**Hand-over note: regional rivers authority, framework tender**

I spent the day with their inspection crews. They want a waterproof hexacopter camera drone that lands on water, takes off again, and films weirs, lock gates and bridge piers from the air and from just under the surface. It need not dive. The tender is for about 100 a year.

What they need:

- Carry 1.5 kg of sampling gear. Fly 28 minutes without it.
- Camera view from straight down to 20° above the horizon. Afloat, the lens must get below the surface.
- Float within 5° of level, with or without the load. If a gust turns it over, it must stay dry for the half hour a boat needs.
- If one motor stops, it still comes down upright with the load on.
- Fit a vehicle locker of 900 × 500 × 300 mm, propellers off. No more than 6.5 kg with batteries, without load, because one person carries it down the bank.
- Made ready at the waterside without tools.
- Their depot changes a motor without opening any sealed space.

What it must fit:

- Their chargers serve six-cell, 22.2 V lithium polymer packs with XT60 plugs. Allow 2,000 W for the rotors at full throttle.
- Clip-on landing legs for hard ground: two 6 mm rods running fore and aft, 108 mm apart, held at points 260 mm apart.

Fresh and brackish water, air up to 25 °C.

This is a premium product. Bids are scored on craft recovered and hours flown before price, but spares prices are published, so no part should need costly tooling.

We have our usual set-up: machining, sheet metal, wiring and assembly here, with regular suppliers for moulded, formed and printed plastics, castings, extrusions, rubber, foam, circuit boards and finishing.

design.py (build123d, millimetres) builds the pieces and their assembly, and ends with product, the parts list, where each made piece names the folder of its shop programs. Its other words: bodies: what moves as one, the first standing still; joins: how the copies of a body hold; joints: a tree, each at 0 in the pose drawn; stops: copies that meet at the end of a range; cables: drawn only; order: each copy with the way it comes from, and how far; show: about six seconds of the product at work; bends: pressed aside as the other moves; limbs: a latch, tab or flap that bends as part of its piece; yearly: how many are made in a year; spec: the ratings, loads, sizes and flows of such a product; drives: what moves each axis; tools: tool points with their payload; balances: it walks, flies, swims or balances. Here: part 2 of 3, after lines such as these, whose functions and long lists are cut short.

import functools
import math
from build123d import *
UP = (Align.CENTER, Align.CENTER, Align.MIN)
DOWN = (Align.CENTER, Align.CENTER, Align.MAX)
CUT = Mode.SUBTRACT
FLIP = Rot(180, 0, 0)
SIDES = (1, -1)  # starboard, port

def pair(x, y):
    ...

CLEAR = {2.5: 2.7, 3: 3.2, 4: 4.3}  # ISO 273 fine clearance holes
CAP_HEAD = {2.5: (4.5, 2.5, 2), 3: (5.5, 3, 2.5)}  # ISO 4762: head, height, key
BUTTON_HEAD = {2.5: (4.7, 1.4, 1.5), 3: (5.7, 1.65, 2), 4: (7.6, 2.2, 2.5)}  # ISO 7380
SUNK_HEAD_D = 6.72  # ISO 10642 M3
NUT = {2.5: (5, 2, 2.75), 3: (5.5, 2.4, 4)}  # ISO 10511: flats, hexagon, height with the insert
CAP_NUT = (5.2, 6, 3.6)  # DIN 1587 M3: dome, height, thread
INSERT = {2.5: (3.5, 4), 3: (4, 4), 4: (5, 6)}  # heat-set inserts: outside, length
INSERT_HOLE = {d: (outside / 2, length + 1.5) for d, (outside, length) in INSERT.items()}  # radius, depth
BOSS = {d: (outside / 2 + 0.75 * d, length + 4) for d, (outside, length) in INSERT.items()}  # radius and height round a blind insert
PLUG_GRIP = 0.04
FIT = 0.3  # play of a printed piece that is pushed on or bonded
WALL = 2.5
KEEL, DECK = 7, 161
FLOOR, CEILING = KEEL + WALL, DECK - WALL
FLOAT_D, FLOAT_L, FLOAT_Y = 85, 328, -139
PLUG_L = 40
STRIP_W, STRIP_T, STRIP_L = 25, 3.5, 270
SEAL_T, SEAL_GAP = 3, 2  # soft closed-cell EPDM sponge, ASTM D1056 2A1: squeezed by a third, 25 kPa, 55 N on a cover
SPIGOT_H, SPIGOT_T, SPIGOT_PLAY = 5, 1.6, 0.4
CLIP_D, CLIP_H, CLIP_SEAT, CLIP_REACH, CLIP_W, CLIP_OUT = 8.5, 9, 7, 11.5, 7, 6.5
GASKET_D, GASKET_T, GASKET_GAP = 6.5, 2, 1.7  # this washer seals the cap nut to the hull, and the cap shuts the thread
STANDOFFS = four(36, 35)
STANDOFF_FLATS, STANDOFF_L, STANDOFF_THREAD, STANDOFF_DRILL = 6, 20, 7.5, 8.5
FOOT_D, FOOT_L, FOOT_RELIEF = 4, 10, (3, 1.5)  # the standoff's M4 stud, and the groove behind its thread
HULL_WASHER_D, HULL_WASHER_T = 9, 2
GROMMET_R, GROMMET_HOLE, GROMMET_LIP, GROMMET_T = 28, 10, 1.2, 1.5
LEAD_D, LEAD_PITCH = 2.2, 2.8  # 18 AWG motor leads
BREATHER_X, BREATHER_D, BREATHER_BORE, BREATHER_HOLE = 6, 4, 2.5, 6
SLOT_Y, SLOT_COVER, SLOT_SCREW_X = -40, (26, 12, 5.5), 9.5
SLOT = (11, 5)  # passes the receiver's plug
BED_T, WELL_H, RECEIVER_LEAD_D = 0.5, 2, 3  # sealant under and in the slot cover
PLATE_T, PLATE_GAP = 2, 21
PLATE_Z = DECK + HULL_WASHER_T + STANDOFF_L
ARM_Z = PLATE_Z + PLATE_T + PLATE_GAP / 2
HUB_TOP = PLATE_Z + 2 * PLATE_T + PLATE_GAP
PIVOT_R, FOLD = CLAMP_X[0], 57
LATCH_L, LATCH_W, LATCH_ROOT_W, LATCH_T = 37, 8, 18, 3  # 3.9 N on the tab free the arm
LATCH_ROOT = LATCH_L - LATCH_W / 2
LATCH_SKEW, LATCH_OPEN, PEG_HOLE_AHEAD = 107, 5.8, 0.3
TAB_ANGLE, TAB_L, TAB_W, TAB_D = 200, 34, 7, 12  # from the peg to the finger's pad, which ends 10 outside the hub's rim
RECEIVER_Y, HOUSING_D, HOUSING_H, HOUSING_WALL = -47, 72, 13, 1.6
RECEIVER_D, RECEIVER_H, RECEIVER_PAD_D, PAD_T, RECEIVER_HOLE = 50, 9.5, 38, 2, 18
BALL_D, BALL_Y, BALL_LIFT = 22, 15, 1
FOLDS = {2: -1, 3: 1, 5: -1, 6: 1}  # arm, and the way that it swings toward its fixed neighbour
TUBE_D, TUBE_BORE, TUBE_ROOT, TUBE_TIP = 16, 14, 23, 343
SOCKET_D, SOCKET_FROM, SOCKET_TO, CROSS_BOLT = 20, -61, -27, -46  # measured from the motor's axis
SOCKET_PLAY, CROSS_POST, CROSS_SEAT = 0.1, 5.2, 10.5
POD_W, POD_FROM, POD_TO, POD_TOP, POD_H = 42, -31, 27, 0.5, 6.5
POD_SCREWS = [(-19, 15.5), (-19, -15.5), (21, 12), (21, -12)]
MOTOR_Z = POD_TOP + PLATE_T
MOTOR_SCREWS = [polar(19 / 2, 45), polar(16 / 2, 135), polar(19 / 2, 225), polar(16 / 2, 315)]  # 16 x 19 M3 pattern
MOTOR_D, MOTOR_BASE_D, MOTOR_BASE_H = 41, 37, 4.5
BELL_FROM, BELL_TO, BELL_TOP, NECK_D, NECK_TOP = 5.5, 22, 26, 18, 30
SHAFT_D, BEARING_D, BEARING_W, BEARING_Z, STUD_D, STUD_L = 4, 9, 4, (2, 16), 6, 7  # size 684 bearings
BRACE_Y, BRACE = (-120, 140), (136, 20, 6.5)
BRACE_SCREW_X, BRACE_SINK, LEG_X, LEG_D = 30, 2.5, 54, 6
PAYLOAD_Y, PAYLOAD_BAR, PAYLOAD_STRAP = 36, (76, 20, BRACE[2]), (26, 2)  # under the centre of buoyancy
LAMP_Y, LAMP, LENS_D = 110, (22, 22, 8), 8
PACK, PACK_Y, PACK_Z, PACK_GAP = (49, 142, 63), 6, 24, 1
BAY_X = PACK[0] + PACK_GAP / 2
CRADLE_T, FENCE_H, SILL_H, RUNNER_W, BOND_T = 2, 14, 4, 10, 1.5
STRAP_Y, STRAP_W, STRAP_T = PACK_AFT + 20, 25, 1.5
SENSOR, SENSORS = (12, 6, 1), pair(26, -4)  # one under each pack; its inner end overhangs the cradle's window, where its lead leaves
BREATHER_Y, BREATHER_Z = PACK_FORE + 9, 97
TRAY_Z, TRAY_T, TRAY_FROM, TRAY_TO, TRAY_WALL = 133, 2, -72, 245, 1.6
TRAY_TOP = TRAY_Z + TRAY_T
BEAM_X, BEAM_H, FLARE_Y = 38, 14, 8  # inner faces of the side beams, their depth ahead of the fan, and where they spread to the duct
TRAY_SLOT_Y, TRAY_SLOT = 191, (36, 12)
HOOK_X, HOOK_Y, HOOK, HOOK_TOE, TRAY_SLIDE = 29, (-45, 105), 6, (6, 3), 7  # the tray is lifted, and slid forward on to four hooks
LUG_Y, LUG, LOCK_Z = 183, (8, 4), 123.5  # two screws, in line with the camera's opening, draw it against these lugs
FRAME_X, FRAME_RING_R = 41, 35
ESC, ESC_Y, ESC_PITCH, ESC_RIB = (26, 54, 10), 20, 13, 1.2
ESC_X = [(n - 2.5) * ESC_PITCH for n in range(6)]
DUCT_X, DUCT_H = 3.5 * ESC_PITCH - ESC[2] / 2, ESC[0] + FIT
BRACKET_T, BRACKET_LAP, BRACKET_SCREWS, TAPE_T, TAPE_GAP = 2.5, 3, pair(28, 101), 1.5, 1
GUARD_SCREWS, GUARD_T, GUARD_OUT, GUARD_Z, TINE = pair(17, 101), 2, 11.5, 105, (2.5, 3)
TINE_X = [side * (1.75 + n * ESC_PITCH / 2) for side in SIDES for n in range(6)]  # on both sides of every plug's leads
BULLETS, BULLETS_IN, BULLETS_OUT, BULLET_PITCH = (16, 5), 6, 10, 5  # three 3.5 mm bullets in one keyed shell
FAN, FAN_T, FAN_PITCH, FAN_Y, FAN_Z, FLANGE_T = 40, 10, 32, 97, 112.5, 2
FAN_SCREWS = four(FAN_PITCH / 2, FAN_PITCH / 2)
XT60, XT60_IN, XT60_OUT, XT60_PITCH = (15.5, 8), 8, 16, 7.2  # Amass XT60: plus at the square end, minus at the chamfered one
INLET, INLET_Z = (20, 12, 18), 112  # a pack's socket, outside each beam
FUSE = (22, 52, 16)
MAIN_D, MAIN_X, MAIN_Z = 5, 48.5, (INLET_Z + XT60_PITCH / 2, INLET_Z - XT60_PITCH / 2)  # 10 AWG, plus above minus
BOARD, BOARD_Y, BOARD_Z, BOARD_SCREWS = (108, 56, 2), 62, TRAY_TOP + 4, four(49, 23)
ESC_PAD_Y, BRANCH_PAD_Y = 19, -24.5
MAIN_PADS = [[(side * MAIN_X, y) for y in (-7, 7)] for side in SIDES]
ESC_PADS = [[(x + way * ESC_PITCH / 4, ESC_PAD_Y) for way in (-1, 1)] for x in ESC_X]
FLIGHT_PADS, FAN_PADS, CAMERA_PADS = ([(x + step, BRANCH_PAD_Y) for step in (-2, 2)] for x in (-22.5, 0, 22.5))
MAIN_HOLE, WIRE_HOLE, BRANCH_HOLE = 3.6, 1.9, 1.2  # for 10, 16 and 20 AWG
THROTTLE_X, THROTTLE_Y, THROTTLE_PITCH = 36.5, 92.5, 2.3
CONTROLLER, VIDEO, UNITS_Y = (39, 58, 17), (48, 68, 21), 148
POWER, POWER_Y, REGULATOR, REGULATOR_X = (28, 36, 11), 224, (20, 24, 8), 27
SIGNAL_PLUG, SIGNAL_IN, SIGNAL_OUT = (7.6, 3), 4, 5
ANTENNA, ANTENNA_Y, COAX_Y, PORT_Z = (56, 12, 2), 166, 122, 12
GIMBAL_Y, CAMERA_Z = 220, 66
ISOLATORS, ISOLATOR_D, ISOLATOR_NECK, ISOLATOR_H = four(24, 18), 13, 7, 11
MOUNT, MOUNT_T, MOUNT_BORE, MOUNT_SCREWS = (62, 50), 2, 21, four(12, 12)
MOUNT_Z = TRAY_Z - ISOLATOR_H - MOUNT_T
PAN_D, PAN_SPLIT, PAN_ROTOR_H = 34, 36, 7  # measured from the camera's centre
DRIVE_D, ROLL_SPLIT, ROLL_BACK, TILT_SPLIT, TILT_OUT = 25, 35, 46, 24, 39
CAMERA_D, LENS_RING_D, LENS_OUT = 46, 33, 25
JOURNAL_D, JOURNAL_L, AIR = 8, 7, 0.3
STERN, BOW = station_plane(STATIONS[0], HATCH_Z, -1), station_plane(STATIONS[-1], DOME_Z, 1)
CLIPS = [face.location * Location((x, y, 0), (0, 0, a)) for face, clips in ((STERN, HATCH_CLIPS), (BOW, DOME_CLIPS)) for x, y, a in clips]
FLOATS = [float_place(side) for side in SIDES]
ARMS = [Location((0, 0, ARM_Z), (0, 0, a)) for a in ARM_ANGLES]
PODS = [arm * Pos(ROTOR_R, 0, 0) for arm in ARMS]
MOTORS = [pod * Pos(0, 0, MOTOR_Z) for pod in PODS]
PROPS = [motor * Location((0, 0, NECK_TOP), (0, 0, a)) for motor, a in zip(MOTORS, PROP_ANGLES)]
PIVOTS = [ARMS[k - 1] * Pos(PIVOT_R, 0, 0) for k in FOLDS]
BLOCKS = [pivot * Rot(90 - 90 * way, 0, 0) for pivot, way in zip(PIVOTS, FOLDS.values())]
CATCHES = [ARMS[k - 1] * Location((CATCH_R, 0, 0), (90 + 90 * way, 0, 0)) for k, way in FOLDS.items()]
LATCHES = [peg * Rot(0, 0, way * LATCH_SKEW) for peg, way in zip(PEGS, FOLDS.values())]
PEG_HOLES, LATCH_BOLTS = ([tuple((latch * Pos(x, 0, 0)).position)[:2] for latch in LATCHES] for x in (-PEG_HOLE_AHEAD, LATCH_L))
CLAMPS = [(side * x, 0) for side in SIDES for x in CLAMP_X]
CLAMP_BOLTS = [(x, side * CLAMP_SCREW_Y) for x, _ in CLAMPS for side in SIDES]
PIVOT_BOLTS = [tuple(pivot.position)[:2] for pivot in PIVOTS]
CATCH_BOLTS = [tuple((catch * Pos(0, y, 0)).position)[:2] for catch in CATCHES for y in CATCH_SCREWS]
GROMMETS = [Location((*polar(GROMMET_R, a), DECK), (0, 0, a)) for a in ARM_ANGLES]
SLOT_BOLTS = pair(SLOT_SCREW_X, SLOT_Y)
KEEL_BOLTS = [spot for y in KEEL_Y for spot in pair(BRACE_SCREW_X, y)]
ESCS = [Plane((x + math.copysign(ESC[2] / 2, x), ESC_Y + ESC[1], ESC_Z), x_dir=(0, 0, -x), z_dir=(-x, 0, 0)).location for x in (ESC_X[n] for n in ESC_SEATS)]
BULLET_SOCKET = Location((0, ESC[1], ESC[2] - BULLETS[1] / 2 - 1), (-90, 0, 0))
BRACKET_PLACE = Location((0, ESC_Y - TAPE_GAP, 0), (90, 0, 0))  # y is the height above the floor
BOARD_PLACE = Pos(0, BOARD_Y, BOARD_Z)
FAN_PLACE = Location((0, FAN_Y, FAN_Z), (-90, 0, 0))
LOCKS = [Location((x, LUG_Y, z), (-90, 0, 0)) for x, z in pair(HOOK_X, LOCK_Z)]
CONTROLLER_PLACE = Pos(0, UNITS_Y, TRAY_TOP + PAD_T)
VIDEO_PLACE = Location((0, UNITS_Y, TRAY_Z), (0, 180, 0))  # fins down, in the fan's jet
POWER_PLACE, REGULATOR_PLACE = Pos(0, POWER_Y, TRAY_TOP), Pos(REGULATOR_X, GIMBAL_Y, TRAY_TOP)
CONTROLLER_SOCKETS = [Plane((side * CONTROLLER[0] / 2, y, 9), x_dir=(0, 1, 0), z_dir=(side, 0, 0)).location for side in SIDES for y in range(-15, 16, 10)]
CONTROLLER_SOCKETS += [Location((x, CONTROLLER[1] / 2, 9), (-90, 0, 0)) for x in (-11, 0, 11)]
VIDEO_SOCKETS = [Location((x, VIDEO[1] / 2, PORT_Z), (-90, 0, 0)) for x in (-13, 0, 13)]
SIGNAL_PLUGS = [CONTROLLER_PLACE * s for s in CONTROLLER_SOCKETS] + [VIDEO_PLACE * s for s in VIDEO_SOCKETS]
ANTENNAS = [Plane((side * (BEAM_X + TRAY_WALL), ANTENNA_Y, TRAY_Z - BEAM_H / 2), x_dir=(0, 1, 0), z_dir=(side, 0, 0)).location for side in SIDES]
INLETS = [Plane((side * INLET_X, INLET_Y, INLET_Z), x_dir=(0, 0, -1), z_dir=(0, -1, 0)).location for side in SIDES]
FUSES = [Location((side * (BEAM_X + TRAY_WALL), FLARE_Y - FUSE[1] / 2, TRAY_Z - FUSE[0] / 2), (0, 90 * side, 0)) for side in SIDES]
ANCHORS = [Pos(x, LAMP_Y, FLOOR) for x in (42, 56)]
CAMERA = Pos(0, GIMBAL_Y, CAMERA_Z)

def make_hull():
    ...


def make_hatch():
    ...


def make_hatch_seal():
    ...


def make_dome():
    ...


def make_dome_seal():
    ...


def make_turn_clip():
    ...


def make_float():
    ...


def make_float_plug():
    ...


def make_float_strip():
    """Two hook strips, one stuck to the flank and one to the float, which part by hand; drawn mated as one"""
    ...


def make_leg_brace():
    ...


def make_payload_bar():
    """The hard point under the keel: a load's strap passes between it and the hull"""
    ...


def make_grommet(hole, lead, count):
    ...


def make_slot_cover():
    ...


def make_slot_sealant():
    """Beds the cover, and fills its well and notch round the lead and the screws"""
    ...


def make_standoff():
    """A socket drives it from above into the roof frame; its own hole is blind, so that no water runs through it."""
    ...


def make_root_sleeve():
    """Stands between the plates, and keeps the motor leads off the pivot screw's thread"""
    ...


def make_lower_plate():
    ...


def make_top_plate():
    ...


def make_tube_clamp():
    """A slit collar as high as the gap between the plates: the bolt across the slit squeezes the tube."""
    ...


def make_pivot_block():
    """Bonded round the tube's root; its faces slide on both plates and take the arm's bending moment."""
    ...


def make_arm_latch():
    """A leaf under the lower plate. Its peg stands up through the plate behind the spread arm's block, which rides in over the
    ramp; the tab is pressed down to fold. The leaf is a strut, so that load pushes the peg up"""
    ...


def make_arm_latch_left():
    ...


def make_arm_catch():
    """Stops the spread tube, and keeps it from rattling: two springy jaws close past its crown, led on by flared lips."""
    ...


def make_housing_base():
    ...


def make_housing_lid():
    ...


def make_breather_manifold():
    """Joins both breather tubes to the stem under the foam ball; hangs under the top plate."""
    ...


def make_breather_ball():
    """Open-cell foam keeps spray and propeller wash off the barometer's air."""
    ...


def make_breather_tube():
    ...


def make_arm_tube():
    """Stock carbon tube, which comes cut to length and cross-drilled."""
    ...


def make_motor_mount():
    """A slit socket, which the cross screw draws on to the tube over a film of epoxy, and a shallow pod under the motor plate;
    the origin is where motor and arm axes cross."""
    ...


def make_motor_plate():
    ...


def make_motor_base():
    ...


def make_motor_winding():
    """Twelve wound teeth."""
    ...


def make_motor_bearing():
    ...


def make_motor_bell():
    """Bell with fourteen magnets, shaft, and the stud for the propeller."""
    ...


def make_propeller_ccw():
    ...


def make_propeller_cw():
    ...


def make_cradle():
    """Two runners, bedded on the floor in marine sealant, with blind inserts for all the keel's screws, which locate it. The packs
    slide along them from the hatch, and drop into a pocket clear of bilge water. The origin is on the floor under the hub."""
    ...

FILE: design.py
def make_pack():
    with BuildPart() as pack:
        Box(*PACK, align=UP)
        fillet(pack.edges(), 3)
    return pack.part


def make_strap():
    with BuildPart() as strap:
        with BuildSketch(Plane.XZ):
            with Locations((0, (PACK[2] - CRADLE_T) / 2)):
                RectangleRounded(2 * (BAY_X + STRAP_T), PACK[2] + CRADLE_T + 2 * STRAP_T, 2 + STRAP_T)
                RectangleRounded(2 * BAY_X, PACK[2] + CRADLE_T, 2, mode=CUT)
        extrude(amount=STRAP_W / 2, both=True)
    return strap.part


def keyed(width, height):
    """The outline of a plug that goes in one way only."""
    with BuildSketch() as outline:
        Rectangle(width, height)
        chamfer(outline.vertices().group_by(Axis.X)[-1], height / 4)
    return outline.sketch


def make_plug(section, inside, outside):
    with BuildPart() as plug:
        extrude(keyed(section[0] + PLUG_GRIP, section[1] + PLUG_GRIP), amount=-inside)
        chamfer(plug.edges().group_by(Axis.Z)[0], 0.3)
        extrude(keyed(section[0] + 0.8, section[1] + 0.8), amount=outside)
    return plug.part


def make_pack_socket():
    """An XT60 socket; z points toward the hatch."""
    with BuildPart() as socket:
        Box(*INLET, align=DOWN)
        extrude(keyed(*XT60), amount=-XT60_IN, mode=CUT)
    return socket.part


def make_fuse():
    """A bolt-down fuse under a snap-on lid."""
    with BuildPart() as fuse:
        Box(*FUSE, align=UP)
        fillet(fuse.edges().filter_by(Axis.Z), 3)
        chamfer(fuse.edges().group_by(Axis.Z)[-1], 1.5)
    return fuse.part


def make_esc_bracket():
    """A bar across the duct's mouth: its foam tape presses all six controllers against their stops. It also carries the breather
    tubes over the packs. y is the height above the floor."""
    top, low = TRAY_Z - DUCT_H + BRACKET_LAP, BRACKET_SCREWS[0][1] - 4
    with BuildPart() as bracket:
        with BuildSketch():
            with Locations((0, (top + low) / 2)):
                RectangleRounded(2 * ESC_X[-1] + ESC[2], top - low, 1)
            with Locations((0, BREATHER_Z)):
                SlotCenterToCenter(2 * BREATHER_X, BREATHER_D + 4)
        extrude(amount=BRACKET_T)
        with Locations(BRACKET_SCREWS + GUARD_SCREWS):
            Hole(CLEAR[2.5] / 2)
        with Locations(pair(BREATHER_X, BREATHER_Z)):
            Hole(BREATHER_D / 2 + 0.1)
    return bracket.part


def make_plug_guard():
    """A comb aft of the motor plugs, which keeps hands off the hot controllers. It is pushed up between the leads, and screwed on over
    the controllers' bracket. y is the height above the floor."""
    width, depth = TINE
    with BuildPart() as guard:
        with Locations((0, GUARD_Z + GUARD_T / 2, BRACKET_T)):  # shelf under the plugs
            Box(2 * max(TINE_X) + width, GUARD_T, GUARD_OUT, align=UP)
        with Locations([(x, z + 1, BRACKET_T) for x, z in GUARD_SCREWS]):  # feet
            Box(8, 10, GUARD_T, align=UP)
        with Locations([(x, GUARD_Z, BRACKET_T + GUARD_OUT - depth) for x in TINE_X]):
            Box(width, TRAY_Z - GUARD_Z, depth, align=(Align.CENTER, Align.MIN, Align.MIN))
        with Locations(GUARD_SCREWS):
            Hole(CLEAR[2.5] / 2)
    return guard.part


def make_esc():
    with BuildPart() as esc:
        Box(*ESC, align=(Align.CENTER, Align.MIN, Align.MIN))
        with Locations((0, 22, ESC[2])), GridLocations(3.4, 0, 6, 1):  # cooling fins
            Box(1.6, 36, 2, align=DOWN, mode=CUT)
        extrude(BULLET_SOCKET * keyed(*BULLETS), amount=-BULLETS_IN, mode=CUT)
    return esc.part


def make_board():
    with BuildPart() as board:
        with BuildSketch():
            RectangleRounded(*BOARD[:2], 3)
        extrude(amount=BOARD[2])
        with Locations(BOARD_SCREWS):
            Hole(CLEAR[2.5] / 2)
        for pairs, d in ((MAIN_PADS, MAIN_HOLE), (ESC_PADS, WIRE_HOLE), ((FLIGHT_PADS, FAN_PADS, CAMERA_PADS), BRANCH_HOLE)):
            with Locations([spot for pads in pairs for spot in pads]):
                Hole(d / 2)
    return board.part


def make_roof_frame():
    """Bedded under the deck in marine sealant, and located by the standoffs, whose studs end in its blind inserts as the slot cover's
    screws do. The tray hangs on its hooks. The origin is on the ceiling under the hub."""
    over, under, (toe, toe_t) = TRAY_TOP - CEILING, TRAY_Z - CEILING, HOOK_TOE
    jaw = [(0, over), (-TRAY_SLIDE - 3, over), (-TRAY_SLIDE - 3, over + 1.5), (0, over + 10), (0, 0)]
    aft, fore = HOOK_Y[0], LUG_Y + LUG[1]
    with BuildPart() as frame:
        with BuildSketch():
            with Locations((0, (aft + FRAME_X) / 2)):
                RectangleRounded(2 * FRAME_X, FRAME_X - aft, 6)
            with Locations(pair(HOOK_X, fore / 2)):
                Rectangle(LUG[0], fore)
            with Locations((0, HOOK_Y[1] + HOOK / 2), (0, fore - HOOK / 2)):
                Rectangle(2 * HOOK_X, HOOK)
            Circle(FRAME_RING_R, mode=CUT)
        extrude(amount=-BOND_T)
        with BuildSketch(*(Plane.YZ.offset(side * HOOK_X) for side in SIDES)):  # hooks, with a lead-in on the toe
            with Locations([(y, 0) for y in HOOK_Y]):
                Polygon((HOOK, 0), (HOOK, under - toe_t), (-toe, under - toe_t), (-toe, under - 1), (3 - toe, under), (0, under), *jaw, align=None)
        extrude(amount=HOOK / 2, both=True)
        with BuildSketch(*(Plane.YZ.offset(side * HOOK_X) for side in SIDES)):  # lugs
            with Locations((LUG_Y, 0)):
                Polygon((LUG[1], 0), (LUG[1], LOCK_Z - CEILING - 4), (0, LOCK_Z - CEILING - 4), *jaw, align=None)
        extrude(amount=LUG[0] / 2, both=True)
        with Locations([Pos(0, 0, -CEILING) * lock for lock in LOCKS]):
            Hole(CLEAR[3] / 2, LUG[1])
        for spots, d in ((STANDOFFS, FOOT_D), (SLOT_BOLTS, 2.5)):
            with Locations(spots):
                Cylinder(*BOSS[d], align=DOWN)
                Hole(*INSERT_HOLE[d])
        with BuildSketch():
            with Locations((0, SLOT_Y)):
                SlotOverall(*SLOT)
        extrude(amount=-BOND_T, mode=CUT)
    return frame.part


def make_tray():
    """Carries all the electrics, so that they are wired and tested on the bench. Its fan draws the hull's air through a duct between
    the six controllers, and blows it along the video unit's fins to the dome. The origin is under its plate, below the hub."""
    wall, beam, duct, depth = TRAY_WALL, BEAM_X + TRAY_WALL, DUCT_X + TRAY_WALL, DUCT_H + TRAY_WALL
    mouth, stop, chin, back = ESC_Y - TAPE_GAP, ESC_Y + ESC[1], FAN_Z - FAN / 2 - TRAY_Z, FAN_Y - FLANGE_T
    side_line = [(beam, TRAY_FROM), (beam, FLARE_Y), (duct, mouth)]
    half = [*side_line, (duct, FAN_Y), (beam, FAN_Y), (beam, TRAY_TO - 10), (beam - 10, TRAY_TO)]
    leads = (2 * ESC_X[-1] + ESC_PITCH, 7)
    down = Pos(0, 0, -TRAY_Z)
    with BuildPart() as tray:
        with BuildSketch():  # plate
            Polygon(*half, *((-x, y) for x, y in reversed(half)), align=None)
            with Locations((0, (HOOK_Y[0] + mouth - 3) / 2)):  # window under the grommets; its aft edge lies in two of the hooks
                RectangleRounded(2 * BEAM_X - 3, mouth - 3 - HOOK_Y[0], 3, mode=CUT)
            for y, (width, length) in ((HOOK_Y[1], (HOOK, HOOK)), (LUG_Y, LUG)):
                with Locations(pair(HOOK_X, y)):
                    Rectangle(width + 2 * FIT, length + TRAY_SLIDE + FIT, align=(Align.CENTER, Align.MIN), mode=CUT)
            with Locations([(x, GIMBAL_Y + y) for x, y in ISOLATORS] + [(0, FAN_Y + FAN_T / 2)]):
                Circle(ISOLATOR_NECK / 2, mode=CUT)
            with Locations((0, TRAY_SLOT_Y)):
                RectangleRounded(*TRAY_SLOT, 4, mode=CUT)
            with Locations(pair(THROTTLE_X, THROTTLE_Y)):
                SlotCenterToCenter(2 * THROTTLE_PITCH, 3, mode=CUT)
        extrude(amount=TRAY_T)
        with BuildSketch():  # aft beams
            Polygon(*side_line, *((x - wall, y) for x, y in reversed(side_line)), align=None)
            mirror(about=Plane.YZ)
        extrude(amount=-depth)
        with BuildSketch(Plane.YZ.offset(BEAM_X), Plane.YZ.offset(-beam)):  # fore beams, which carry the gimbal's overhang
            Polygon((FAN_Y, 0), (FAN_Y, -depth), (COAX_Y + 12, -BEAM_H), (GIMBAL_Y - 20, -BEAM_H), (TRAY_TO - 10, 0), align=None)
        extrude(amount=wall)
        with Locations(Location((0, COAX_Y, -PORT_Z), (0, 90, 0))):
            Hole(3)

        with BuildSketch(Plane.YZ):  # duct
            Polygon((mouth, 0), (mouth, -depth), (stop + 1.3, -depth), (back - 4.7, chin - wall), (FAN_Y, chin - wall), (FAN_Y, 0), align=None)
        extrude(amount=duct, both=True)
        with BuildSketch(Plane.YZ):
            Polygon((mouth, 0), (mouth, -DUCT_H), (stop + 2, -DUCT_H), (back - 4, chin), (back, chin), (back, 0), align=None)
        extrude(amount=DUCT_X, both=True, mode=CUT)
        with BuildSketch(Plane.XY.offset(-ESC_RIB), Plane.XY.offset(-DUCT_H)):  # guides with round noses, and stops
            with Locations((0, ESC_Y + ESC[1] / 2 + 1)), GridLocations(ESC_PITCH, 0, len(ESC_X) + 1, 1):
                SlotOverall(ESC[1] + 2, ESC_PITCH - ESC[2] - FIT, rotation=90)
            with Locations((0, stop + 1)):
                Rectangle(2 * DUCT_X, 2)
        extrude(amount=ESC_RIB)
        with Locations([down * BRACKET_PLACE * Pos(x, z, 0) for x, z in BRACKET_SCREWS + GUARD_SCREWS]):
            Box(2 * BOSS[2.5][0], 2 * (TRAY_Z - DUCT_H - BRACKET_SCREWS[0][1]) - wall, BOSS[2.5][1], align=DOWN)
            Hole(*INSERT_HOLE[2.5])
        with Locations(down * FAN_PLACE):
            with Locations(FAN_SCREWS):
                Cylinder(BOSS[3][0], BOSS[3][1] - 1, align=DOWN)
                Hole(*INSERT_HOLE[3])
            Cylinder(FAN / 2 - 2, FLANGE_T, align=DOWN, mode=CUT)

        with BuildSketch(Plane.XY.offset(TRAY_T)):  # the controllers' leads rise to the board in a curb, which keeps the duct shut
            with Locations((0, BOARD_Y + ESC_PAD_Y)):
                RectangleRounded(leads[0] + 2.4, leads[1] + 2.4, 2)
        extrude(amount=BOARD_Z - TRAY_TOP)
        with BuildSketch():
            with Locations((0, BOARD_Y + ESC_PAD_Y)):
                RectangleRounded(*leads, 1)
        extrude(amount=BOARD_Z - TRAY_Z, mode=CUT)
        (ear, span), seat = BOARD_SCREWS[0], BOARD_Z - TRAY_Z
        for y, low in ((BOARD_Y - span, -depth), (BOARD_Y + span, -8)):  # ears for the board; the aft pair grips the main leads
            with Locations(pair(ear - 0.5, y)), Locations((0, 0, low)):
                Box(2 * (ear - 0.5 - DUCT_X), 2.5, -low, align=UP)
        with Locations([Location((side * MAIN_X, BOARD_Y - span, z - TRAY_Z), (90, 0, 0)) for side in SIDES for z in MAIN_Z]):
            Cylinder(MAIN_D / 2 + 1.8, 2.5)
            Hole(MAIN_D / 2, 2.5)
        with Locations([(x, BOARD_Y + y, seat) for x, y in BOARD_SCREWS]):
            Cylinder(BOSS[2.5][0] + 0.5, BOSS[2.5][1], align=DOWN)
            Hole(*INSERT_HOLE[2.5])

        with Locations([down * inlet * Pos(0, 0, wall) for inlet in INLETS]):  # sleeves for the packs' sockets; a lip takes the plug's pull
            Box(INLET[0] + FIT + 2 * wall, INLET[1] + FIT + 2 * wall, INLET[2] - 4, align=DOWN)
            Box(XT60[0] + 2, XT60[1] + 2, wall, align=DOWN, mode=CUT)
        with Locations([down * inlet for inlet in INLETS]):
            Box(INLET[0] + FIT, INLET[1] + FIT, INLET[2], align=DOWN, mode=CUT)
        with Locations([(x, LUG_Y - BOSS[3][1] / 2, 0) for x, _ in pair((VIDEO[0] / 2 + 0.5 + beam) / 2, 0)]):  # bosses for the lock screws
            Box(beam - VIDEO[0] / 2 - 0.5, BOSS[3][1], BEAM_H, align=DOWN)
        with Locations([down * lock for lock in LOCKS]):
            Hole(*INSERT_HOLE[3])
    return tray.part


def make_fan():
    with BuildPart() as fan:
        with BuildSketch():
            RectangleRounded(FAN, FAN, 3)
            Circle(FAN / 2 - 1.5, mode=CUT)
            with Locations(FAN_SCREWS):
                Circle(CLEAR[3] / 2, mode=CUT)
        extrude(amount=FAN_T)
        Cylinder(9, FAN_T - 1, align=UP)
        with PolarLocations(0, 2, 0, 180):  # struts
            Box(FAN - 2, 2, 1.2, align=UP)
        with Locations((0, 0, FAN_T / 2 + 0.5)), PolarLocations(12.5, 7):
            Box(10, 7, 0.8, rotation=(40, 0, 0))
    return fan.part


def make_controller():
    with BuildPart() as case:
        Box(*CONTROLLER, align=UP)
        fillet(case.edges().filter_by(Axis.Z), 3)
        chamfer(case.edges().group_by(Axis.Z)[-1], 1.5)
        for socket in CONTROLLER_SOCKETS:
            extrude(socket * keyed(*SIGNAL_PLUG), amount=-SIGNAL_IN, mode=CUT)
    return case.part


def make_video_unit():
    with BuildPart() as case:
        Box(*VIDEO, align=UP)
        fillet(case.edges().filter_by(Axis.Z), 3)
        with Locations((0, 0, VIDEO[2])), GridLocations(4, 0, 10, 1):  # cooling fins
            Box(2, VIDEO[1], 3, align=DOWN, mode=CUT)
        for socket in VIDEO_SOCKETS:
            extrude(socket * keyed(*SIGNAL_PLUG), amount=-SIGNAL_IN, mode=CUT)
        with BuildSketch(Plane.YZ):  # antenna sockets
            with Locations((COAX_Y - UNITS_Y, PORT_Z)):
                Circle(2.5)
        extrude(amount=VIDEO[0] / 2 + 4, both=True)
    return case.part


def make_case(size, edge):
    with BuildPart() as case:
        Box(*size, align=UP)
        fillet(case.edges().filter_by(Axis.Z), edge)
    return case.part


def make_receiver():
    with BuildPart() as receiver:
        Cylinder(RECEIVER_D / 2, RECEIVER_H, align=UP)
        fillet(receiver.edges().group_by(Axis.Z)[-1], 3)
    return receiver.part


def make_status_lamp():
    with BuildPart() as lamp:
        Box(*LAMP, align=UP)
        Cylinder(LENS_D / 2 - 0.1, WALL + 1.5, align=DOWN)
        fillet(lamp.edges().group_by(Axis.Z)[0], 1.2)
    return lamp.part


def make_cable_anchor():
    with BuildPart() as anchor:
        Box(12, 12, 1.5, align=UP)
        Box(4, 7, 6.5, align=UP)
        with Locations(Location((0, 0, 4), (0, 90, 0))):
            Hole(1.5)
    return anchor.part


# ======================================================================== gimbal

def make_isolator():
    """A hollow rubber ball that buttons into the mount below and the tray above."""
    with BuildPart() as isolator:
        with BuildSketch(Plane.XZ):
            neck, lip, bore = ISOLATOR_NECK / 2, ISOLATOR_NECK / 2 + 1.5, 1.5
            top = ISOLATOR_H + TRAY_T
            with BuildLine():
                Polyline((lip, 0), (neck, 0), (neck, -MOUNT_T), (lip, -MOUNT_T), (neck, -MOUNT_T - 2), (bore, -MOUNT_T - 2), (bore, 1))
                ThreePointArc((bore, 1), (lip, ISOLATOR_H / 2), (bore, ISOLATOR_H - 1))
                Polyline((bore, ISOLATOR_H - 1), (bore, top + 2), (neck, top + 2), (lip, top), (neck, top), (neck, ISOLATOR_H), (lip, ISOLATOR_H))
                ThreePointArc((lip, ISOLATOR_H), (ISOLATOR_D / 2, ISOLATOR_H / 2), (lip, 0))
            make_face()
        revolve()
    return isolator.part


def make_gimbal_mount():
    with BuildPart() as mount:
        with BuildSketch():
            RectangleRounded(*MOUNT, 7)
        extrude(amount=MOUNT_T)
        Hole(MOUNT_BORE / 2)
        with Locations(ISOLATORS):
            Hole(ISOLATOR_NECK / 2)
        with Locations(MOUNT_SCREWS):
            Hole(CLEAR[3] / 2)
    return mount.part


def make_gimbal_base():
    """Lock ring and pan motor's stator. All parts of the gimbal have their origin in the camera's centre."""
    top = MOUNT_Z - CAMERA_Z
    with BuildPart() as base:
        with Locations((0, 0, top)):
            Cylinder(PAN_D / 2 + 4, 6, align=DOWN)
            Cylinder(PAN_D / 2, top - PAN_SPLIT, align=DOWN)
            Cylinder(MOUNT_BORE / 2 - 0.2, 10, align=UP)  # spigot with the cable's socket
            with Locations(MOUNT_SCREWS):
                Hole(3 / 2, 5)
        with Locations((0, 0, PAN_SPLIT)):
            Hole(JOURNAL_D / 2 + 0.05, JOURNAL_L)
    return base.part


def make_pan_arm():
    """Pan rotor, the arm behind the camera, and the roll motor's stator."""
    top = PAN_SPLIT - AIR
    with BuildPart() as arm:
        with BuildLine(Plane.YZ) as path:
            FilletPolyline((0, top - PAN_ROTOR_H / 2), (5 - ROLL_BACK, top - PAN_ROTOR_H / 2), (5 - ROLL_BACK, 0), radius=16)
        with BuildSketch(Plane.XZ):
            with Locations((0, top - PAN_ROTOR_H / 2)):
                RectangleRounded(15, 6, 2)
        sweep(path=path.line)
        with Locations((0, 0, top)):
            Cylinder(PAN_D / 2, PAN_ROTOR_H, align=DOWN)
            Cylinder(JOURNAL_D / 2, JOURNAL_L + AIR, align=UP)
        with Locations(Location((0, -ROLL_SPLIT, 0), (90, 0, 0))):
            Cylinder(DRIVE_D / 2, ROLL_BACK - ROLL_SPLIT, align=UP)
            Hole(JOURNAL_D / 2 + 0.05, JOURNAL_L)
        fillet(arm.faces().sort_by(Axis.Y)[0].edges(), 1.5)
    return arm.part


def make_roll_arm():
    """Roll rotor, the arm round the camera, and the tilt motor's stator."""
    back, side = 3.5 + AIR - ROLL_SPLIT, (TILT_SPLIT + TILT_OUT) / 2
    with BuildPart() as arm:
        with BuildLine() as path:
            FilletPolyline((0, back), (side, back), (side, 0), radius=18)
        with BuildSketch(Plane.YZ):
            with Locations((back, 0)):
                RectangleRounded(5, 14, 2)
        sweep(path=path.line)
        with Locations(Location((0, AIR - ROLL_SPLIT, 0), (90, 0, 0))):
            Cylinder(DRIVE_D / 2, 7, align=DOWN)
            Cylinder(JOURNAL_D / 2, JOURNAL_L + AIR, align=UP)
        with Locations(Location((TILT_SPLIT, 0, 0), (0, 90, 0))):
            Cylinder(DRIVE_D / 2, TILT_OUT - TILT_SPLIT, align=UP)
            Hole(JOURNAL_D / 2 + 0.05, JOURNAL_L)
        fillet(arm.faces().sort_by(Axis.X)[-1].edges(), 3)
    return arm.part


def make_camera():
    """The ball with its lens, on the tilt rotor."""
    with BuildPart() as camera:
        Sphere(CAMERA_D / 2)
        with Locations(Rot(-90, 0, 0)):
            Cylinder(LENS_RING_D / 2, LENS_OUT, align=UP)
            with Locations((0, 0, LENS_OUT)):
                CounterSinkHole(7, LENS_RING_D / 2 - 3, 2.5, 150)
        with Locations(Rot(0, 90, 0)):
            Cylinder(DRIVE_D / 2 - 1, TILT_SPLIT - AIR, align=UP)
            Cylinder(JOURNAL_D / 2, TILT_SPLIT + JOURNAL_L, align=UP)
    return camera.part


# ======================================================================== standard parts

def key_socket(z, flats, depth):
    with BuildPart() as socket:
        with BuildSketch(Plane.XY.offset(z)):
            RegularPolygon(flats / 2, 6, major_radius=False)
        extrude(amount=-depth)
    return socket.part


def make_cap_screw(d, length):
    head, height, key = CAP_HEAD[d]
    with BuildPart() as screw:
        Cylinder(head / 2, height, align=UP)
        chamfer(screw.edges().group_by(Axis.Z)[-1], 0.25)
        Cylinder(d / 2, length, align=DOWN)
        add(key_socket(height, key, 0.55 * height), mode=CUT)
    return screw.part


def make_button_screw(d, length):
    head, height, key = BUTTON_HEAD[d]
    with BuildPart() as screw:
        with BuildSketch(Plane.XZ):
            with BuildLine():
                Polyline((0.26 * head, height), (0, height), (0, -length), (d / 2, -length), (d / 2, 0), (head / 2, 0), (head / 2, 0.15 * height))
                RadiusArc((head / 2, 0.15 * height), (0.26 * head, height), -head / 2)
            make_face()
        revolve()
        add(key_socket(height, key, 0.6 * height), mode=CUT)
    return screw.part


def make_sunk_screw(d, length):
    with BuildPart() as screw:
        Cone(d / 2, SUNK_HEAD_D / 2, (SUNK_HEAD_D - d) / 2, align=DOWN)
        Cylinder(d / 2, length, align=DOWN)
        add(key_socket(0, 2, 1.3), mode=CUT)
    return screw.part


def make_nut(d):
    flats, hexagon, height = NUT[d]
    with BuildPart() as nut:
        with BuildSketch():
            RegularPolygon(flats / 2, 6, major_radius=False)
        extrude(amount=hexagon)
        Cylinder(0.46 * flats, height, align=UP)
        Hole(d / 2)
    return nut.part


def make_cap_nut():
    (flats, hexagon, _), (dome, height, thread) = NUT[3], CAP_NUT
    with BuildPart() as nut:
        Cylinder(dome / 2, height, align=UP)
        fillet(nut.edges().group_by(Axis.Z)[-1], dome / 2 - 0.2)
        with BuildSketch():
            RegularPolygon(flats / 2, 6, major_radius=False)
        extrude(amount=hexagon)
        Hole(3 / 2, thread)
    return nut.part


def make_ring(bore, outside, height, align=UP):
    """Washers, pads and threaded inserts."""
    with BuildPart() as ring:
        Cylinder(outside / 2, height, align=align)
        Hole(bore / 2)
    return ring.part


# ======================================================================== assembly

def on(spots, z, turn=Location()):
    return [Pos(x, y, z) * turn for x, y in spots]


if __name__ == "__main__":
    tube, mount, motor_plate, block, catch = make_arm_tube(), make_motor_mount(), make_motor_plate(), make_pivot_block(), make_arm_catch()
    base, winding, bearing, bell = make_motor_base(), make_motor_winding(), make_motor_bearing(), make_motor_bell()
    propeller_cw, propeller_ccw = make_propeller_cw(), make_propeller_ccw()
    clip, clamp, standoff, brace, sleeve = make_turn_clip(), make_tube_clamp(), make_standoff(), make_leg_brace(), make_root_sleeve()
    float_tube, float_plug, strip = make_float(), make_float_plug(), make_float_strip()
    esc, pack, isolator, anchor, breather = make_esc(), make_pack(), make_isolator(), make_cable_anchor(), make_breather_tube()
    grommet, small_grommet = make_grommet(GROMMET_HOLE, LEAD_D, 3), make_grommet(BREATHER_HOLE, BREATHER_D, 1)
    motor_plug, pack_plug = make_plug(BULLETS, BULLETS_IN, BULLETS_OUT), make_plug(XT60, XT60_IN, XT60_OUT)
    signal_plug, antenna = make_plug(SIGNAL_PLUG, SIGNAL_IN, SIGNAL_OUT), make_case(ANTENNA, 2)
    latch, latch_left, inlet, fuse = make_arm_latch(), make_arm_latch_left(), make_pack_socket(), make_fuse()
    cap_25x30, cap_25x6, cap_3x14 = make_cap_screw(2.5, 30), make_cap_screw(2.5, 6), make_cap_screw(3, 14)
    button_25x30, button_25x25, button_25x12, button_25x8, button_25x6 = (make_button_screw(2.5, length) for length in (30, 25, 12, 8, 6))
    button_3x30, button_3x10, button_3x8, button_3x6 = (make_button_screw(3, length) for length in (30, 10, 8, 6))
    button_4x12, sunk_3x8, nut_25, nut_3, cap_nut = make_button_screw(4, 12), make_sunk_screw(3, 8), make_nut(2.5), make_nut(3), make_cap_nut()
    hull_washer, gasket = make_ring(CLEAR[FOOT_D], HULL_WASHER_D, HULL_WASHER_T), make_ring(3, GASKET_D, GASKET_T)
    insert_25, insert_3, insert_4 = (make_ring(d, *size, DOWN) for d, size in INSERT.items())
    tape = make_case((2 * ESC_X[-1] + ESC[2] - 2, BRACKET_LAP - ESC_RIB, TAPE_T), 0.3)
    fan_bolts = [FAN_PLACE * spot for spot in on(FAN_SCREWS, 0)]
    board_bolts = [BOARD_PLACE * spot for spot in on(BOARD_SCREWS, 0)]
    bracket_bolts = [BRACKET_PLACE * spot for spot in on(BRACKET_SCREWS, 0)]
    guard_bolts = [BRACKET_PLACE * spot for spot in on(GUARD_SCREWS, 0)]
    sensor = make_case(SENSOR, 1)

    assembly = Compound(children=[
        Location() * make_hull(),  # Hull-1
        STERN.location * make_hatch_seal(),  # Hatch seal-1
        STERN.offset(SEAL_GAP).location * make_hatch(),  # Hatch-1
        BOW.location * make_dome_seal(),  # Dome seal-1
        BOW.offset(SEAL_GAP).location * make_dome(),  # Dome-1
        *[place * clip for place in CLIPS],  # Turn clip
        *[place * Pos(0, 0, CLIP_SEAT) * cap_3x14 for place in CLIPS],  # Clip screw
        *[place * Pos(0, 0, -WALL - GASKET_T) * gasket for place in CLIPS],  # Clip gasket
        *[place * Pos(0, 0, -WALL - GASKET_GAP) * FLIP * Rot(0, 0, 30) * cap_nut for place in CLIPS],  # Clip nut
        *[place * float_tube for place in FLOATS],  # Float
        *[place * Pos(0, 0, z) * float_plug for place in FLOATS for z in (0, FLOAT_L - PLUG_L)],  # Float plug

        *[place * Pos(0, 0, (FLOAT_L - STRIP_L) / 2) * strip for place in FLOATS],  # Float strip
        *[Pos(0, y, KEEL) * brace for y in BRACE_Y],  # Leg brace
        Pos(0, PAYLOAD_Y, KEEL) * make_payload_bar(),  # Payload bar-1
        *[place * button_4x12 for place in on(KEEL_BOLTS, KEEL - BRACE[2] + BRACE_SINK, FLIP)],  # Brace screw
        *[place * grommet for place in GROMMETS],  # Lead grommet
        *[place * small_grommet for place in on(pair(BREATHER_X, 0), DECK)],  # Breather grommet
        Pos(0, SLOT_Y, DECK + BED_T) * make_slot_cover(),  # Slot cover-1
        Pos(0, SLOT_Y, DECK + BED_T) * make_slot_sealant(),  # Slot sealant-1
        *[place * button_25x12 for place in on(SLOT_BOLTS, DECK + BED_T + SLOT_COVER[2])],  # Slot screw
        *[place * hull_washer for place in on(STANDOFFS, DECK)],  # Hull washer
        *[place * standoff for place in on(STANDOFFS, DECK + HULL_WASHER_T)],  # Standoff
        *[place * sunk_3x8 for place in on(STANDOFFS, PLATE_Z + PLATE_T)],  # Hub screw

        Pos(0, 0, PLATE_Z) * make_lower_plate(),  # Lower plate-1
        Pos(0, 0, HUB_TOP - PLATE_T) * make_top_plate(),  # Top plate-1
        *[place * clamp for place in on(CLAMPS, ARM_Z)],  # Tube clamp
        *[place * cap_25x30 for place in on(CLAMP_BOLTS, HUB_TOP)],  # Clamp screw
        *[place * block for place in BLOCKS],  # Pivot block
        *[place * Pos(PIVOT_R, 0, -PLATE_GAP / 2) * sleeve for place in ARMS],  # Root sleeve
        *[place * button_3x30 for place in on(PIVOT_BOLTS, HUB_TOP)],  # Pivot screw
        *[place * nut_3 for place in on(PIVOT_BOLTS, PLATE_Z, FLIP)],  # Pivot nut
        *[place * catch for place in CATCHES],  # Arm catch
        *[place * button_25x30 for place in on(CATCH_BOLTS, HUB_TOP)],  # Catch screw
        *[place * nut_25 for place in on(CLAMP_BOLTS + CATCH_BOLTS, PLATE_Z, FLIP)],  # Hub nut
        *[place * latch for place in LATCHES[1::2]],  # Arm latch
        *[place * latch_left for place in LATCHES[0::2]],  # Arm latch left
        *[place * button_3x10 for place in on(LATCH_BOLTS, PLATE_Z + PLATE_T)],  # Latch screw
        *[place * nut_3 for place in on(LATCH_BOLTS, PLATE_Z - LATCH_T, FLIP)],  # Latch nut
        Pos(0, RECEIVER_Y, HUB_TOP) * make_ring(RECEIVER_HOLE, RECEIVER_PAD_D, PAD_T),  # Housing pad-1
        Pos(0, RECEIVER_Y, HUB_TOP + PAD_T) * make_housing_base(),  # Housing base-1
        Pos(0, RECEIVER_Y, HUB_TOP + PAD_T + HOUSING_WALL) * make_receiver(),  # Satellite receiver-1
        Pos(0, RECEIVER_Y, HUB_TOP + PAD_T) * make_housing_lid(),  # Housing lid-1
        Pos(0, 0, HUB_TOP - PLATE_T) * make_breather_manifold(),  # Breather manifold-1
        Pos(0, BALL_Y, HUB_TOP + BALL_LIFT + BALL_D / 2) * make_breather_ball(),  # Breather ball-1
        *[place * breather for place in on(pair(BREATHER_X, 0), 0)],  # Breather tube

        *[place * Pos(TUBE_ROOT, 0, 0) * tube for place in ARMS],  # Arm tube
        *[place * mount for place in PODS],  # Motor mount
        *[place * Pos(CROSS_BOLT, 0, CROSS_SEAT) * button_25x25 for place in PODS],  # Cross screw
        *[place * Pos(CROSS_BOLT, 0, -CROSS_SEAT) * FLIP * nut_25 for place in PODS],  # Cross nut
        *[place * spot * insert_25 for place in PODS for spot in on(POD_SCREWS, POD_TOP)],  # Pod insert
        *[place * Pos(0, 0, POD_TOP) * motor_plate for place in PODS],  # Motor plate
        *[place * spot * cap_25x6 for place in PODS for spot in on(POD_SCREWS, MOTOR_Z)],  # Pod screw
        *[place * spot * button_3x6 for place in PODS for spot in on(MOTOR_SCREWS, POD_TOP, FLIP)],  # Motor screw
        *[place * base for place in MOTORS[1::2]],  # Motor base
        *[place * winding for place in MOTORS[1::2]],  # Motor winding
        *[place * Pos(0, 0, z) * bearing for place in MOTORS[1::2] for z in BEARING_Z],  # Motor bearing
        *[place * bell for place in MOTORS[1::2]],  # Motor bell
        *[place * base for place in MOTORS[0::2]],  # Motor base LH
        *[place * winding for place in MOTORS[0::2]],  # Motor winding LH
        *[place * Pos(0, 0, z) * bearing for place in MOTORS[0::2] for z in BEARING_Z],  # Motor bearing LH
        *[place * bell for place in MOTORS[0::2]],  # Motor bell LH
        *[place * propeller_cw for place in PROPS[0::2]],  # Propeller CW
        *[place * propeller_ccw for place in PROPS[1::2]],  # Propeller CCW

        Pos(0, 0, FLOOR) * make_cradle(),  # Battery cradle-1
        *[place * insert_4 for place in on(KEEL_BOLTS, FLOOR, FLIP)],  # Keel insert
        *[place * sensor for place in on(SENSORS, PACK_Z - SENSOR[2])],  # Pack sensor
        *[place * pack for place in on(pair(BAY_X - PACK[0] / 2, PACK_Y), PACK_Z)],  # Battery pack
        Pos(0, STRAP_Y, PACK_Z) * make_strap(),  # Battery strap-1
        Pos(0, 0, CEILING) * make_roof_frame(),  # Roof frame-1
        *[place * insert_4 for place in on(STANDOFFS, CEILING)],  # Roof insert
        *[place * insert_25 for place in on(SLOT_BOLTS, CEILING)],  # Slot insert
        Pos(0, 0, TRAY_Z) * make_tray(),  # Tray-1
        *[place * insert_3 for place in LOCKS + fan_bolts],  # Tray insert
        *[place * insert_25 for place in board_bolts + bracket_bolts + guard_bolts],  # Board insert
        *[place * Pos(0, 0, LUG[1]) * button_3x8 for place in LOCKS],  # Tray screw
        *[place * inlet for place in INLETS],  # Battery socket
        *[place * pack_plug for place in INLETS],  # Battery plug
        *[place * fuse for place in FUSES],  # Main fuse
        *[place * esc for place in ESCS],  # Speed controller
        *[place * BULLET_SOCKET * motor_plug for place in ESCS],  # Motor plug
        BRACKET_PLACE * make_esc_bracket(),  # Controller bracket-1
        BRACKET_PLACE * Pos(0, TRAY_Z - DUCT_H + (BRACKET_LAP + ESC_RIB) / 2, -TAPE_T) * tape,  # Bracket tape-1
        *[place * Pos(0, 0, BRACKET_T) * button_25x6 for place in bracket_bolts],  # Bracket screw
        BRACKET_PLACE * make_plug_guard(),  # Plug guard-1
        *[place * Pos(0, 0, BRACKET_T + GUARD_T) * button_25x8 for place in guard_bolts],  # Guard screw
        BOARD_PLACE * make_board(),  # Distribution board-1
        *[place * Pos(0, 0, BOARD[2]) * button_25x6 for place in board_bolts],  # Board screw
        *[place * antenna for place in ANTENNAS],  # Antenna
        FAN_PLACE * make_fan(),  # Fan-1
        *[place * Pos(0, 0, FAN_T) * cap_3x14 for place in fan_bolts],  # Fan screw
        Pos(0, UNITS_Y, TRAY_TOP) * make_case((CONTROLLER[0] - 4, CONTROLLER[1] - 4, PAD_T), 2),  # Controller pad-1
        CONTROLLER_PLACE * make_controller(),  # Flight controller-1
        VIDEO_PLACE * make_video_unit(),  # Video unit-1
        POWER_PLACE * make_case(POWER, 3),  # Power module-1
        REGULATOR_PLACE * make_case(REGULATOR, 2),  # Camera regulator-1
        *[place * signal_plug for place in SIGNAL_PLUGS],  # Signal plug
        Pos(0, LAMP_Y, FLOOR) * make_status_lamp(),  # Status lamp-1
        *[place * anchor for place in ANCHORS],  # Cable anchor

        *[Pos(x, GIMBAL_Y + y, MOUNT_Z + MOUNT_T) * isolator for x, y in ISOLATORS],  # Isolator
        Pos(0, GIMBAL_Y, MOUNT_Z) * make_gimbal_mount(),  # Gimbal mount-1
        *[Pos(x, GIMBAL_Y + y, MOUNT_Z + MOUNT_T) * button_3x6 for x, y in MOUNT_SCREWS],  # Gimbal screw
        CAMERA * make_gimbal_base(),  # Gimbal base-1
        CAMERA * make_pan_arm(),  # Gimbal pan arm-1
        CAMERA * make_roll_arm(),  # Gimbal roll arm-1
        CAMERA * make_camera(),  # Camera-1
    ])


# ======================================================================== product

def made(name, material, finish, **more):
    return {name: {"folder": name.lower().replace(" ", "_"), "material": material, "finish": finish, **more}}


def bought(name, what, finish=None, **more):
    return {name: {"bought": what, **({"finish": finish} if finish else {}), **more}}


def tapped(d, pitch, spots, z0, z1, male=False, **more):
    return [{"male": male, "d": d, "pitch": pitch, "from": [x, y, z0], "to": [x, y, z1], **more} for x, y in spots]


BLACK, CARBON, STEEL = "#1b1b1d plastic", "#232326 plastic", "blackened steel"
LAMINATE, ALUMINIUM, ANODISED = "phenolic laminate", "aluminium 6061-T6", "#232326 anodised"
MOTOR = "outer-rotor brushless motor 3510, 350 rpm/V, 22.2 V, 350 W"
GIMBAL = "4K gimbal camera with a brushless motor on each of three axes, 12 V 9 W"
STUD = dict(d=STUD_D, pitch=1, spots=[(0, 0)])


def motor(suffix, hand):
    """The parts of one bought motor. The three that turn clockwise have a left-hand stud, so that every propeller tightens as it runs."""
    what, stud = f"{MOTOR}, {hand}-hand M6 stud", tapped(**STUD, z0=NECK_TOP, z1=NECK_TOP + STUD_L, male=True, left=hand == "left")
    return {
        **bought(f"Motor base{suffix}", what, "black paint", material="aluminium", grams=16, threads=tapped(3, 0.5, MOTOR_SCREWS, 0, MOTOR_BASE_H)),
        **bought(f"Motor winding{suffix}", what, "copper", material="copper", grams=48),
        **bought(f"Motor bearing{suffix}", what, "stainless steel", material="stainless steel", grams=1),
        **bought(f"Motor bell{suffix}", what, "black paint", material="aluminium", grams=40, threads=stud),
    }


pieces = {
    **made("Hull", "PA6", "#f4f4f6 paint"),
    **made("Hatch", "PA12", "#1d1e22 paint"),
    **made("Hatch seal", "foam", "black foam"),
    **made("Dome", "acrylic", "clear"),
    **made("Dome seal", "foam", "black foam"),
    **made("Turn clip", "PA12", BLACK),
    **made("Float", "foam", "#232326 foam"),
    **made("Float plug", "foam", "#2e2e30 foam"),
    **made("Leg brace", "PA12", BLACK),
    **made("Payload bar", "PA12", BLACK),
    **made("Slot cover", "PA12", BLACK),
    **made("Standoff", ALUMINIUM, ANODISED, threads=tapped(FOOT_D, 0.7, [(0, 0)], -FOOT_RELIEF[1], -FOOT_L, male=True) + tapped(3, 0.5, [(0, 0)], STANDOFF_L, STANDOFF_L - STANDOFF_THREAD)),
    **made("Root sleeve", "stainless steel 316", "stainless steel"),
    **made("Lower plate", ALUMINIUM, ANODISED),
    **made("Top plate", ALUMINIUM, ANODISED),
    **made("Tube clamp", ALUMINIUM, ANODISED),
    **made("Pivot block", "PA12", BLACK),
    **made("Arm catch", "PA12", BLACK, flexible=True),
    **made("Arm latch", "PA12", BLACK),
    **made("Arm latch left", "PA12", BLACK),
    **made("Housing base", "PA12", BLACK),
    **made("Housing lid", "PA12", "#2b2b2e plastic"),
    **made("Breather manifold", "PA12", BLACK),
    **made("Motor mount", "PA12", BLACK),
    **made("Motor plate", LAMINATE, CARBON),
    **made("Battery cradle", "PA12", BLACK),
    **made("Controller bracket", "PA12", BLACK),
    **made("Plug guard", "PA12", BLACK),
    **made("Distribution board", "FR4", "green"),
    **made("Roof frame", "PA12", BLACK),
    **made("Tray", "PA12", BLACK),
    **made("Gimbal mount", LAMINATE, CARBON),

    **bought("Arm tube", "roll-wrapped carbon fibre arm tube 16 x 14 x 320", CARBON, material="carbon fibre", grams=23),
    **motor("", "right"),
    **motor(" LH", "left"),
    **bought("Propeller CW", "propeller 13 x 4.5 in, clockwise, with a self-tightening left-hand M6 metal hub", "#3a3a3e plastic", material="PA6-GF30", grams=19,
             threads=tapped(**STUD, z0=0, z1=STUD_L + 1, left=True)),
    **bought("Propeller CCW", "propeller 13 x 4.5 in, anticlockwise, with a self-tightening right-hand M6 metal hub", "#3a3a3e plastic", material="PA6-GF30", grams=19,
             threads=tapped(**STUD, z0=0, z1=STUD_L + 1, left=False)),
    **bought("Gimbal base", GIMBAL, BLACK, material="aluminium", grams=72, threads=tapped(3, 0.5, MOUNT_SCREWS, MOUNT_Z - CAMERA_Z, MOUNT_Z - CAMERA_Z - 5)),
    **bought("Gimbal pan arm", GIMBAL, BLACK, material="aluminium", grams=44),
    **bought("Gimbal roll arm", GIMBAL, BLACK, material="aluminium", grams=36),
    **bought("Camera", GIMBAL, "#2b2b2e plastic", material="aluminium", grams=68),
    **bought("Isolator", "gimbal damping ball 13 mm", "#55585c rubber", material="silicone", grams=1),
    **bought("Battery pack", "lithium polymer battery pack 6S 22.2 V 8000 mAh 25C with balance lead", "#27408b plastic", grams=956),
    **bought("Battery strap", "hook-and-loop strap 25 mm", "black fabric", material="fabric", grams=8, flexible=True),
    **bought("Battery plug", "XT60 plug, 60 A", "yellow plastic", material="PA6", grams=4),
    **bought("Battery socket", "XT60 panel socket, 60 A", "yellow plastic", material="PA6", grams=6),
    **bought("Main fuse", "MIDI fuse 50 A 32 V in a covered holder", BLACK, material="PA6-GF30", grams=35),
    **bought("Speed controller", "brushless speed controller 6S 20 A, 30 A peak", "#3c3f44 plastic", material="aluminium", grams=28),
    **bought("Motor plug", "keyed three-pole 3.5 mm bullet plug, 30 A", "yellow plastic", material="PA6", grams=3),
    **bought("Signal plug", "keyed signal plug", "white plastic", material="PA6", grams=0.4),
    **bought("Flight controller", "flight controller with inertial sensors and barometer, 12 V 3 W", "#70747a plastic", material="aluminium", grams=46),
    **bought("Video unit", "digital HD video and control link 2.4 GHz, 12 V 7 W", "#3c3f44 plastic", material="aluminium", grams=70),
    **bought("Power module", "power module 22.2 V to 12 V 2 A with pack voltage sensor", "#70747a plastic", material="aluminium", grams=30),
    **bought("Camera regulator", "regulator 22.2 V to 12 V 3 A, short-circuit proof", "#70747a plastic", material="aluminium", grams=10),
    **bought("Satellite receiver", "GNSS receiver with compass, 5 V 0.5 W", "white plastic", material="ABS", grams=34),
    **bought("Antenna", "adhesive antenna 2.4 GHz", "#3c3f44 plastic", material="ABS", grams=3),
    **bought("Fan", "fan 40 x 10, 24 V 1 W", BLACK, material="PBT-GF30", grams=14),
    **bought("Status lamp", "LED status lamp 5 V 0.5 W on a data bus, with branches for two sensors", "white plastic", material="PC", grams=8),
    **bought("Pack sensor", "flat digital temperature sensor 12 x 6 x 1, cased in soft polyurethane, 5 V", "#55585c rubber", material="rubber", grams=0.3),
    **bought("Cable anchor", "cable anchor 12 mm", BLACK, material="PA6", grams=0.4),
    **bought("Float strip", "self-adhesive mushroom-hook strip 25 mm, 0.2 MPa", "black fabric", material="fabric", grams=6),
    **bought("Housing pad", "double-sided foam pad 38 mm", "black foam", material="foam", grams=0.5),
    **bought("Controller pad", "double-sided foam pad 35 x 54", "black foam", material="foam", grams=1),
    **bought("Bracket tape", "self-adhesive foam tape 1.5 thick", "#55585c foam", material="foam", grams=0.1),
    **bought("Clip gasket", "rubber sealing washer 3 x 6.5 x 2", "black rubber", material="rubber EPDM", grams=0.1),
    **bought("Breather ball", "open-cell foam ball 22 mm", "#2a2a33 foam", material="foam", grams=0.3),
    **bought("Breather tube", "silicone tube 4 x 2.5", "#3c3f44 rubber", material="silicone", grams=2, tube=BREATHER_D, flexible=True),
    **bought("Lead grommet", "three-way grommet for a 10 mm hole", "black rubber", material="rubber EPDM", grams=0.7),
    **bought("Breather grommet", "grommet 4 mm for a 6 mm hole", "black rubber", material="rubber EPDM", grams=0.3),
    **bought("Hull washer", "stainless washer 4.3 x 9 x 2", "stainless steel", material="stainless steel 316", grams=0.8),
    **bought("Slot sealant", "marine polyurethane sealant", "black rubber", material="rubber", grams=0.4),
    **bought("Pod insert", "INSERT M2.5x4"),
    **bought("Slot insert", "INSERT M2.5x4"),
    **bought("Board insert", "INSERT M2.5x4"),
    **bought("Tray insert", "INSERT M3x4"),
    **bought("Roof insert", "INSERT M4x6"),
    **bought("Keel insert", "INSERT M4x6"),
}
# All screws and nuts are A4 stainless; those on the frame are blackened. Screws without a lock nut are set with thread lock.
# Every thread that passes through the hull ends in a blind insert or a cap nut.
for what, finish, names in [
    ("ISO4762 M3x14", "stainless steel", ["Clip screw", "Fan screw"]),
    ("ISO4762 M2.5x30", STEEL, ["Clamp screw"]),
    ("ISO4762 M2.5x6", STEEL, ["Pod screw"]),
    ("ISO7380 M2.5x30", STEEL, ["Catch screw"]),
    ("ISO7380 M2.5x25", STEEL, ["Cross screw"]),
    ("ISO7380 M2.5x12", STEEL, ["Slot screw"]),
    ("ISO7380 M2.5x8", "stainless steel", ["Guard screw"]),
    ("ISO7380 M2.5x6", "stainless steel", ["Board screw", "Bracket screw"]),
    ("ISO7380 M3x30", STEEL, ["Pivot screw"]),
    ("ISO7380 M3x10", STEEL, ["Latch screw"]),
    ("ISO7380 M3x8", "stainless steel", ["Tray screw"]),
    ("ISO7380 M3x6", "stainless steel", ["Motor screw", "Gimbal screw"]),
    ("ISO7380 M4x12", "stainless steel", ["Brace screw"]),
    ("ISO10642 M3x8", STEEL, ["Hub screw"]),
    ("ISO10511 M2.5", STEEL, ["Hub nut", "Cross nut"]),
    ("ISO10511 M3", STEEL, ["Pivot nut", "Latch nut"]),
    ("DIN1587 M3", "stainless steel", ["Clip nut"]),
]:
    for name in names:
        pieces |= bought(name, what, finish, material="stainless steel 316")


def copies(name, *numbers):
    return [f"{name}-{n}" for n in numbers]


def first(name, count):
    return copies(name, *range(1, count + 1))


def nth(name, k, each):
    """The k-th set of copies."""
    return copies(name, *range(each * (k - 1) + 1, each * k + 1))


def heading(place, way=(0, 0, 1)):
    return (place * Pos(way)).position - place.position


X, Y, Z = Vector(1, 0, 0), Vector(0, 1, 0), Vector(0, 0, 1)
ROTORS = range(1, len(ARMS) + 1)
HINGED = list(enumerate(FOLDS, 1))  # number of the pivot, and of its arm
NEIGHBOUR = {2: 1, 3: 4, 5: 4, 6: 1}
PARKED = {1: 95, 2: 94, 3: 94, 4: 92, 5: 96, 6: 100}  # at these angles the blades nest when the arms are folded
COVERS = [("hatch", "Hatch", STERN, range(1, 7)), ("dome", "Dome", BOW, range(7, 13))]


def carrier(k):
    return f"arm {k}" if k in FOLDS else "frame"


def propeller(k):
    return f"Propeller {'CW' if k % 2 else 'CCW'}-{(k + 1) // 2}"


def of_motor(part, k):
    return f"Motor {part}{' LH' if k % 2 else ''}-{(k + 1) // 2}"


def stator(k):
    return [of_motor("base", k), of_motor("winding", k), *nth(f"Motor bearing{' LH' if k % 2 else ''}", (k + 1) // 2, 2)]


def arm_latch(n):
    return f"Arm latch{' left' if n % 2 else ''}-{(n + 1) // 2}"


def arm_parts(k):
    single = [f"{name}-{k}" for name in ("Arm tube", "Motor mount", "Cross screw", "Cross nut", "Motor plate")]
    return single + stator(k) + [copy for name in ("Pod insert", "Pod screw", "Motor screw") for copy in nth(name, k, 4)]


bodies = {
    "frame": ["Hull-1"],
    **{f"arm {k}": [f"Pivot block-{n}", *arm_parts(k)] for n, k in HINGED},
    **{f"rotor {k}": [of_motor("bell", k), propeller(k)] for k in ROTORS},
    "pan": ["Gimbal pan arm-1"], "roll": ["Gimbal roll arm-1"], "camera": ["Camera-1"],
    "hatch": ["Hatch-1"], "dome": ["Dome-1"],
    **{f"clip {n}": [f"Turn clip-{n}"] for n in range(1, len(CLIPS) + 1)},
}


def hinge(name, parent, body, at, axis, **more):
    return {"name": name, "type": "hinge", "on": parent, "moves": body, "at": at, "axis": axis, **more}


joints = [
    # The propellers are turned along their arms, and the latch is pressed, before an arm folds.
    *(hinge(f"fold {k}", "frame", f"arm {k}", PIVOTS[n - 1].position, Z * FOLDS[k], range=[0, FOLD], holds_by=[arm_latch(n), f"Pivot block-{n}"],
            after={f"latch {k}": LATCH_OPEN, **{f"rotor {r}": PARKED[r] for r in (k, NEIGHBOUR[k])}}) for n, k in HINGED),
    *(hinge(f"rotor {k}", carrier(k), f"rotor {k}", MOTORS[k - 1].position, -Z if k % 2 else Z) for k in ROTORS),
    hinge("pan", "frame", "pan", CAMERA.position + Z * PAN_SPLIT, Z, range=[-320, 320]),
    hinge("roll", "pan", "roll", CAMERA.position - Y * ROLL_SPLIT, Y, range=[-30, 30]),
    hinge("tilt", "roll", "camera", CAMERA.position + X * TILT_SPLIT, X, range=[-90, 30]),
    # A quarter turn opens a clip; its cap nut sets the squeeze of the seal, and is then fixed with thread lock.
    *(hinge(f"clip {n}", "frame", f"clip {n}", CLIPS[n - 1].position, face.z_dir, holds_by=[f"Turn clip-{n}", f"{piece}-1"])
      for _, piece, face, clips in COVERS for n in clips),
    *({"name": body, "type": "slide", "on": "frame", "moves": body, "at": face.origin, "axis": face.z_dir, "range": [0, SPIGOT_H], "comes_out": True,
       "after": {f"clip {n}": 90 for n in clips}, "holds_by": [f"Turn clip-{clips[0]}", f"{piece}-1"]} for body, piece, face, clips in COVERS),
]

limbs = [{"name": f"latch {k}", "of": arm_latch(n), "box": [[-TAB_L - TAB_D, -TAB_L, DECK - PLATE_Z], [LATCH_ROOT, TAB_L, LATCH_W]],
          "at": (LATCHES[n - 1] * Pos(LATCH_ROOT, 0, 0)).position, "axis": heading(LATCHES[n - 1], -Y), "range": [0, LATCH_OPEN]} for n, k in HINGED]

stops = [stop for n, k in HINGED for stop in (
    {"joint": f"fold {k}", "at": 0, "between": [f"Arm tube-{k}", f"Arm catch-{n}"]},
    {"joint": f"fold {k}", "at": FOLD, "between": [f"Motor mount-{k}", f"Motor mount-{NEIGHBOUR[k]}"]})]
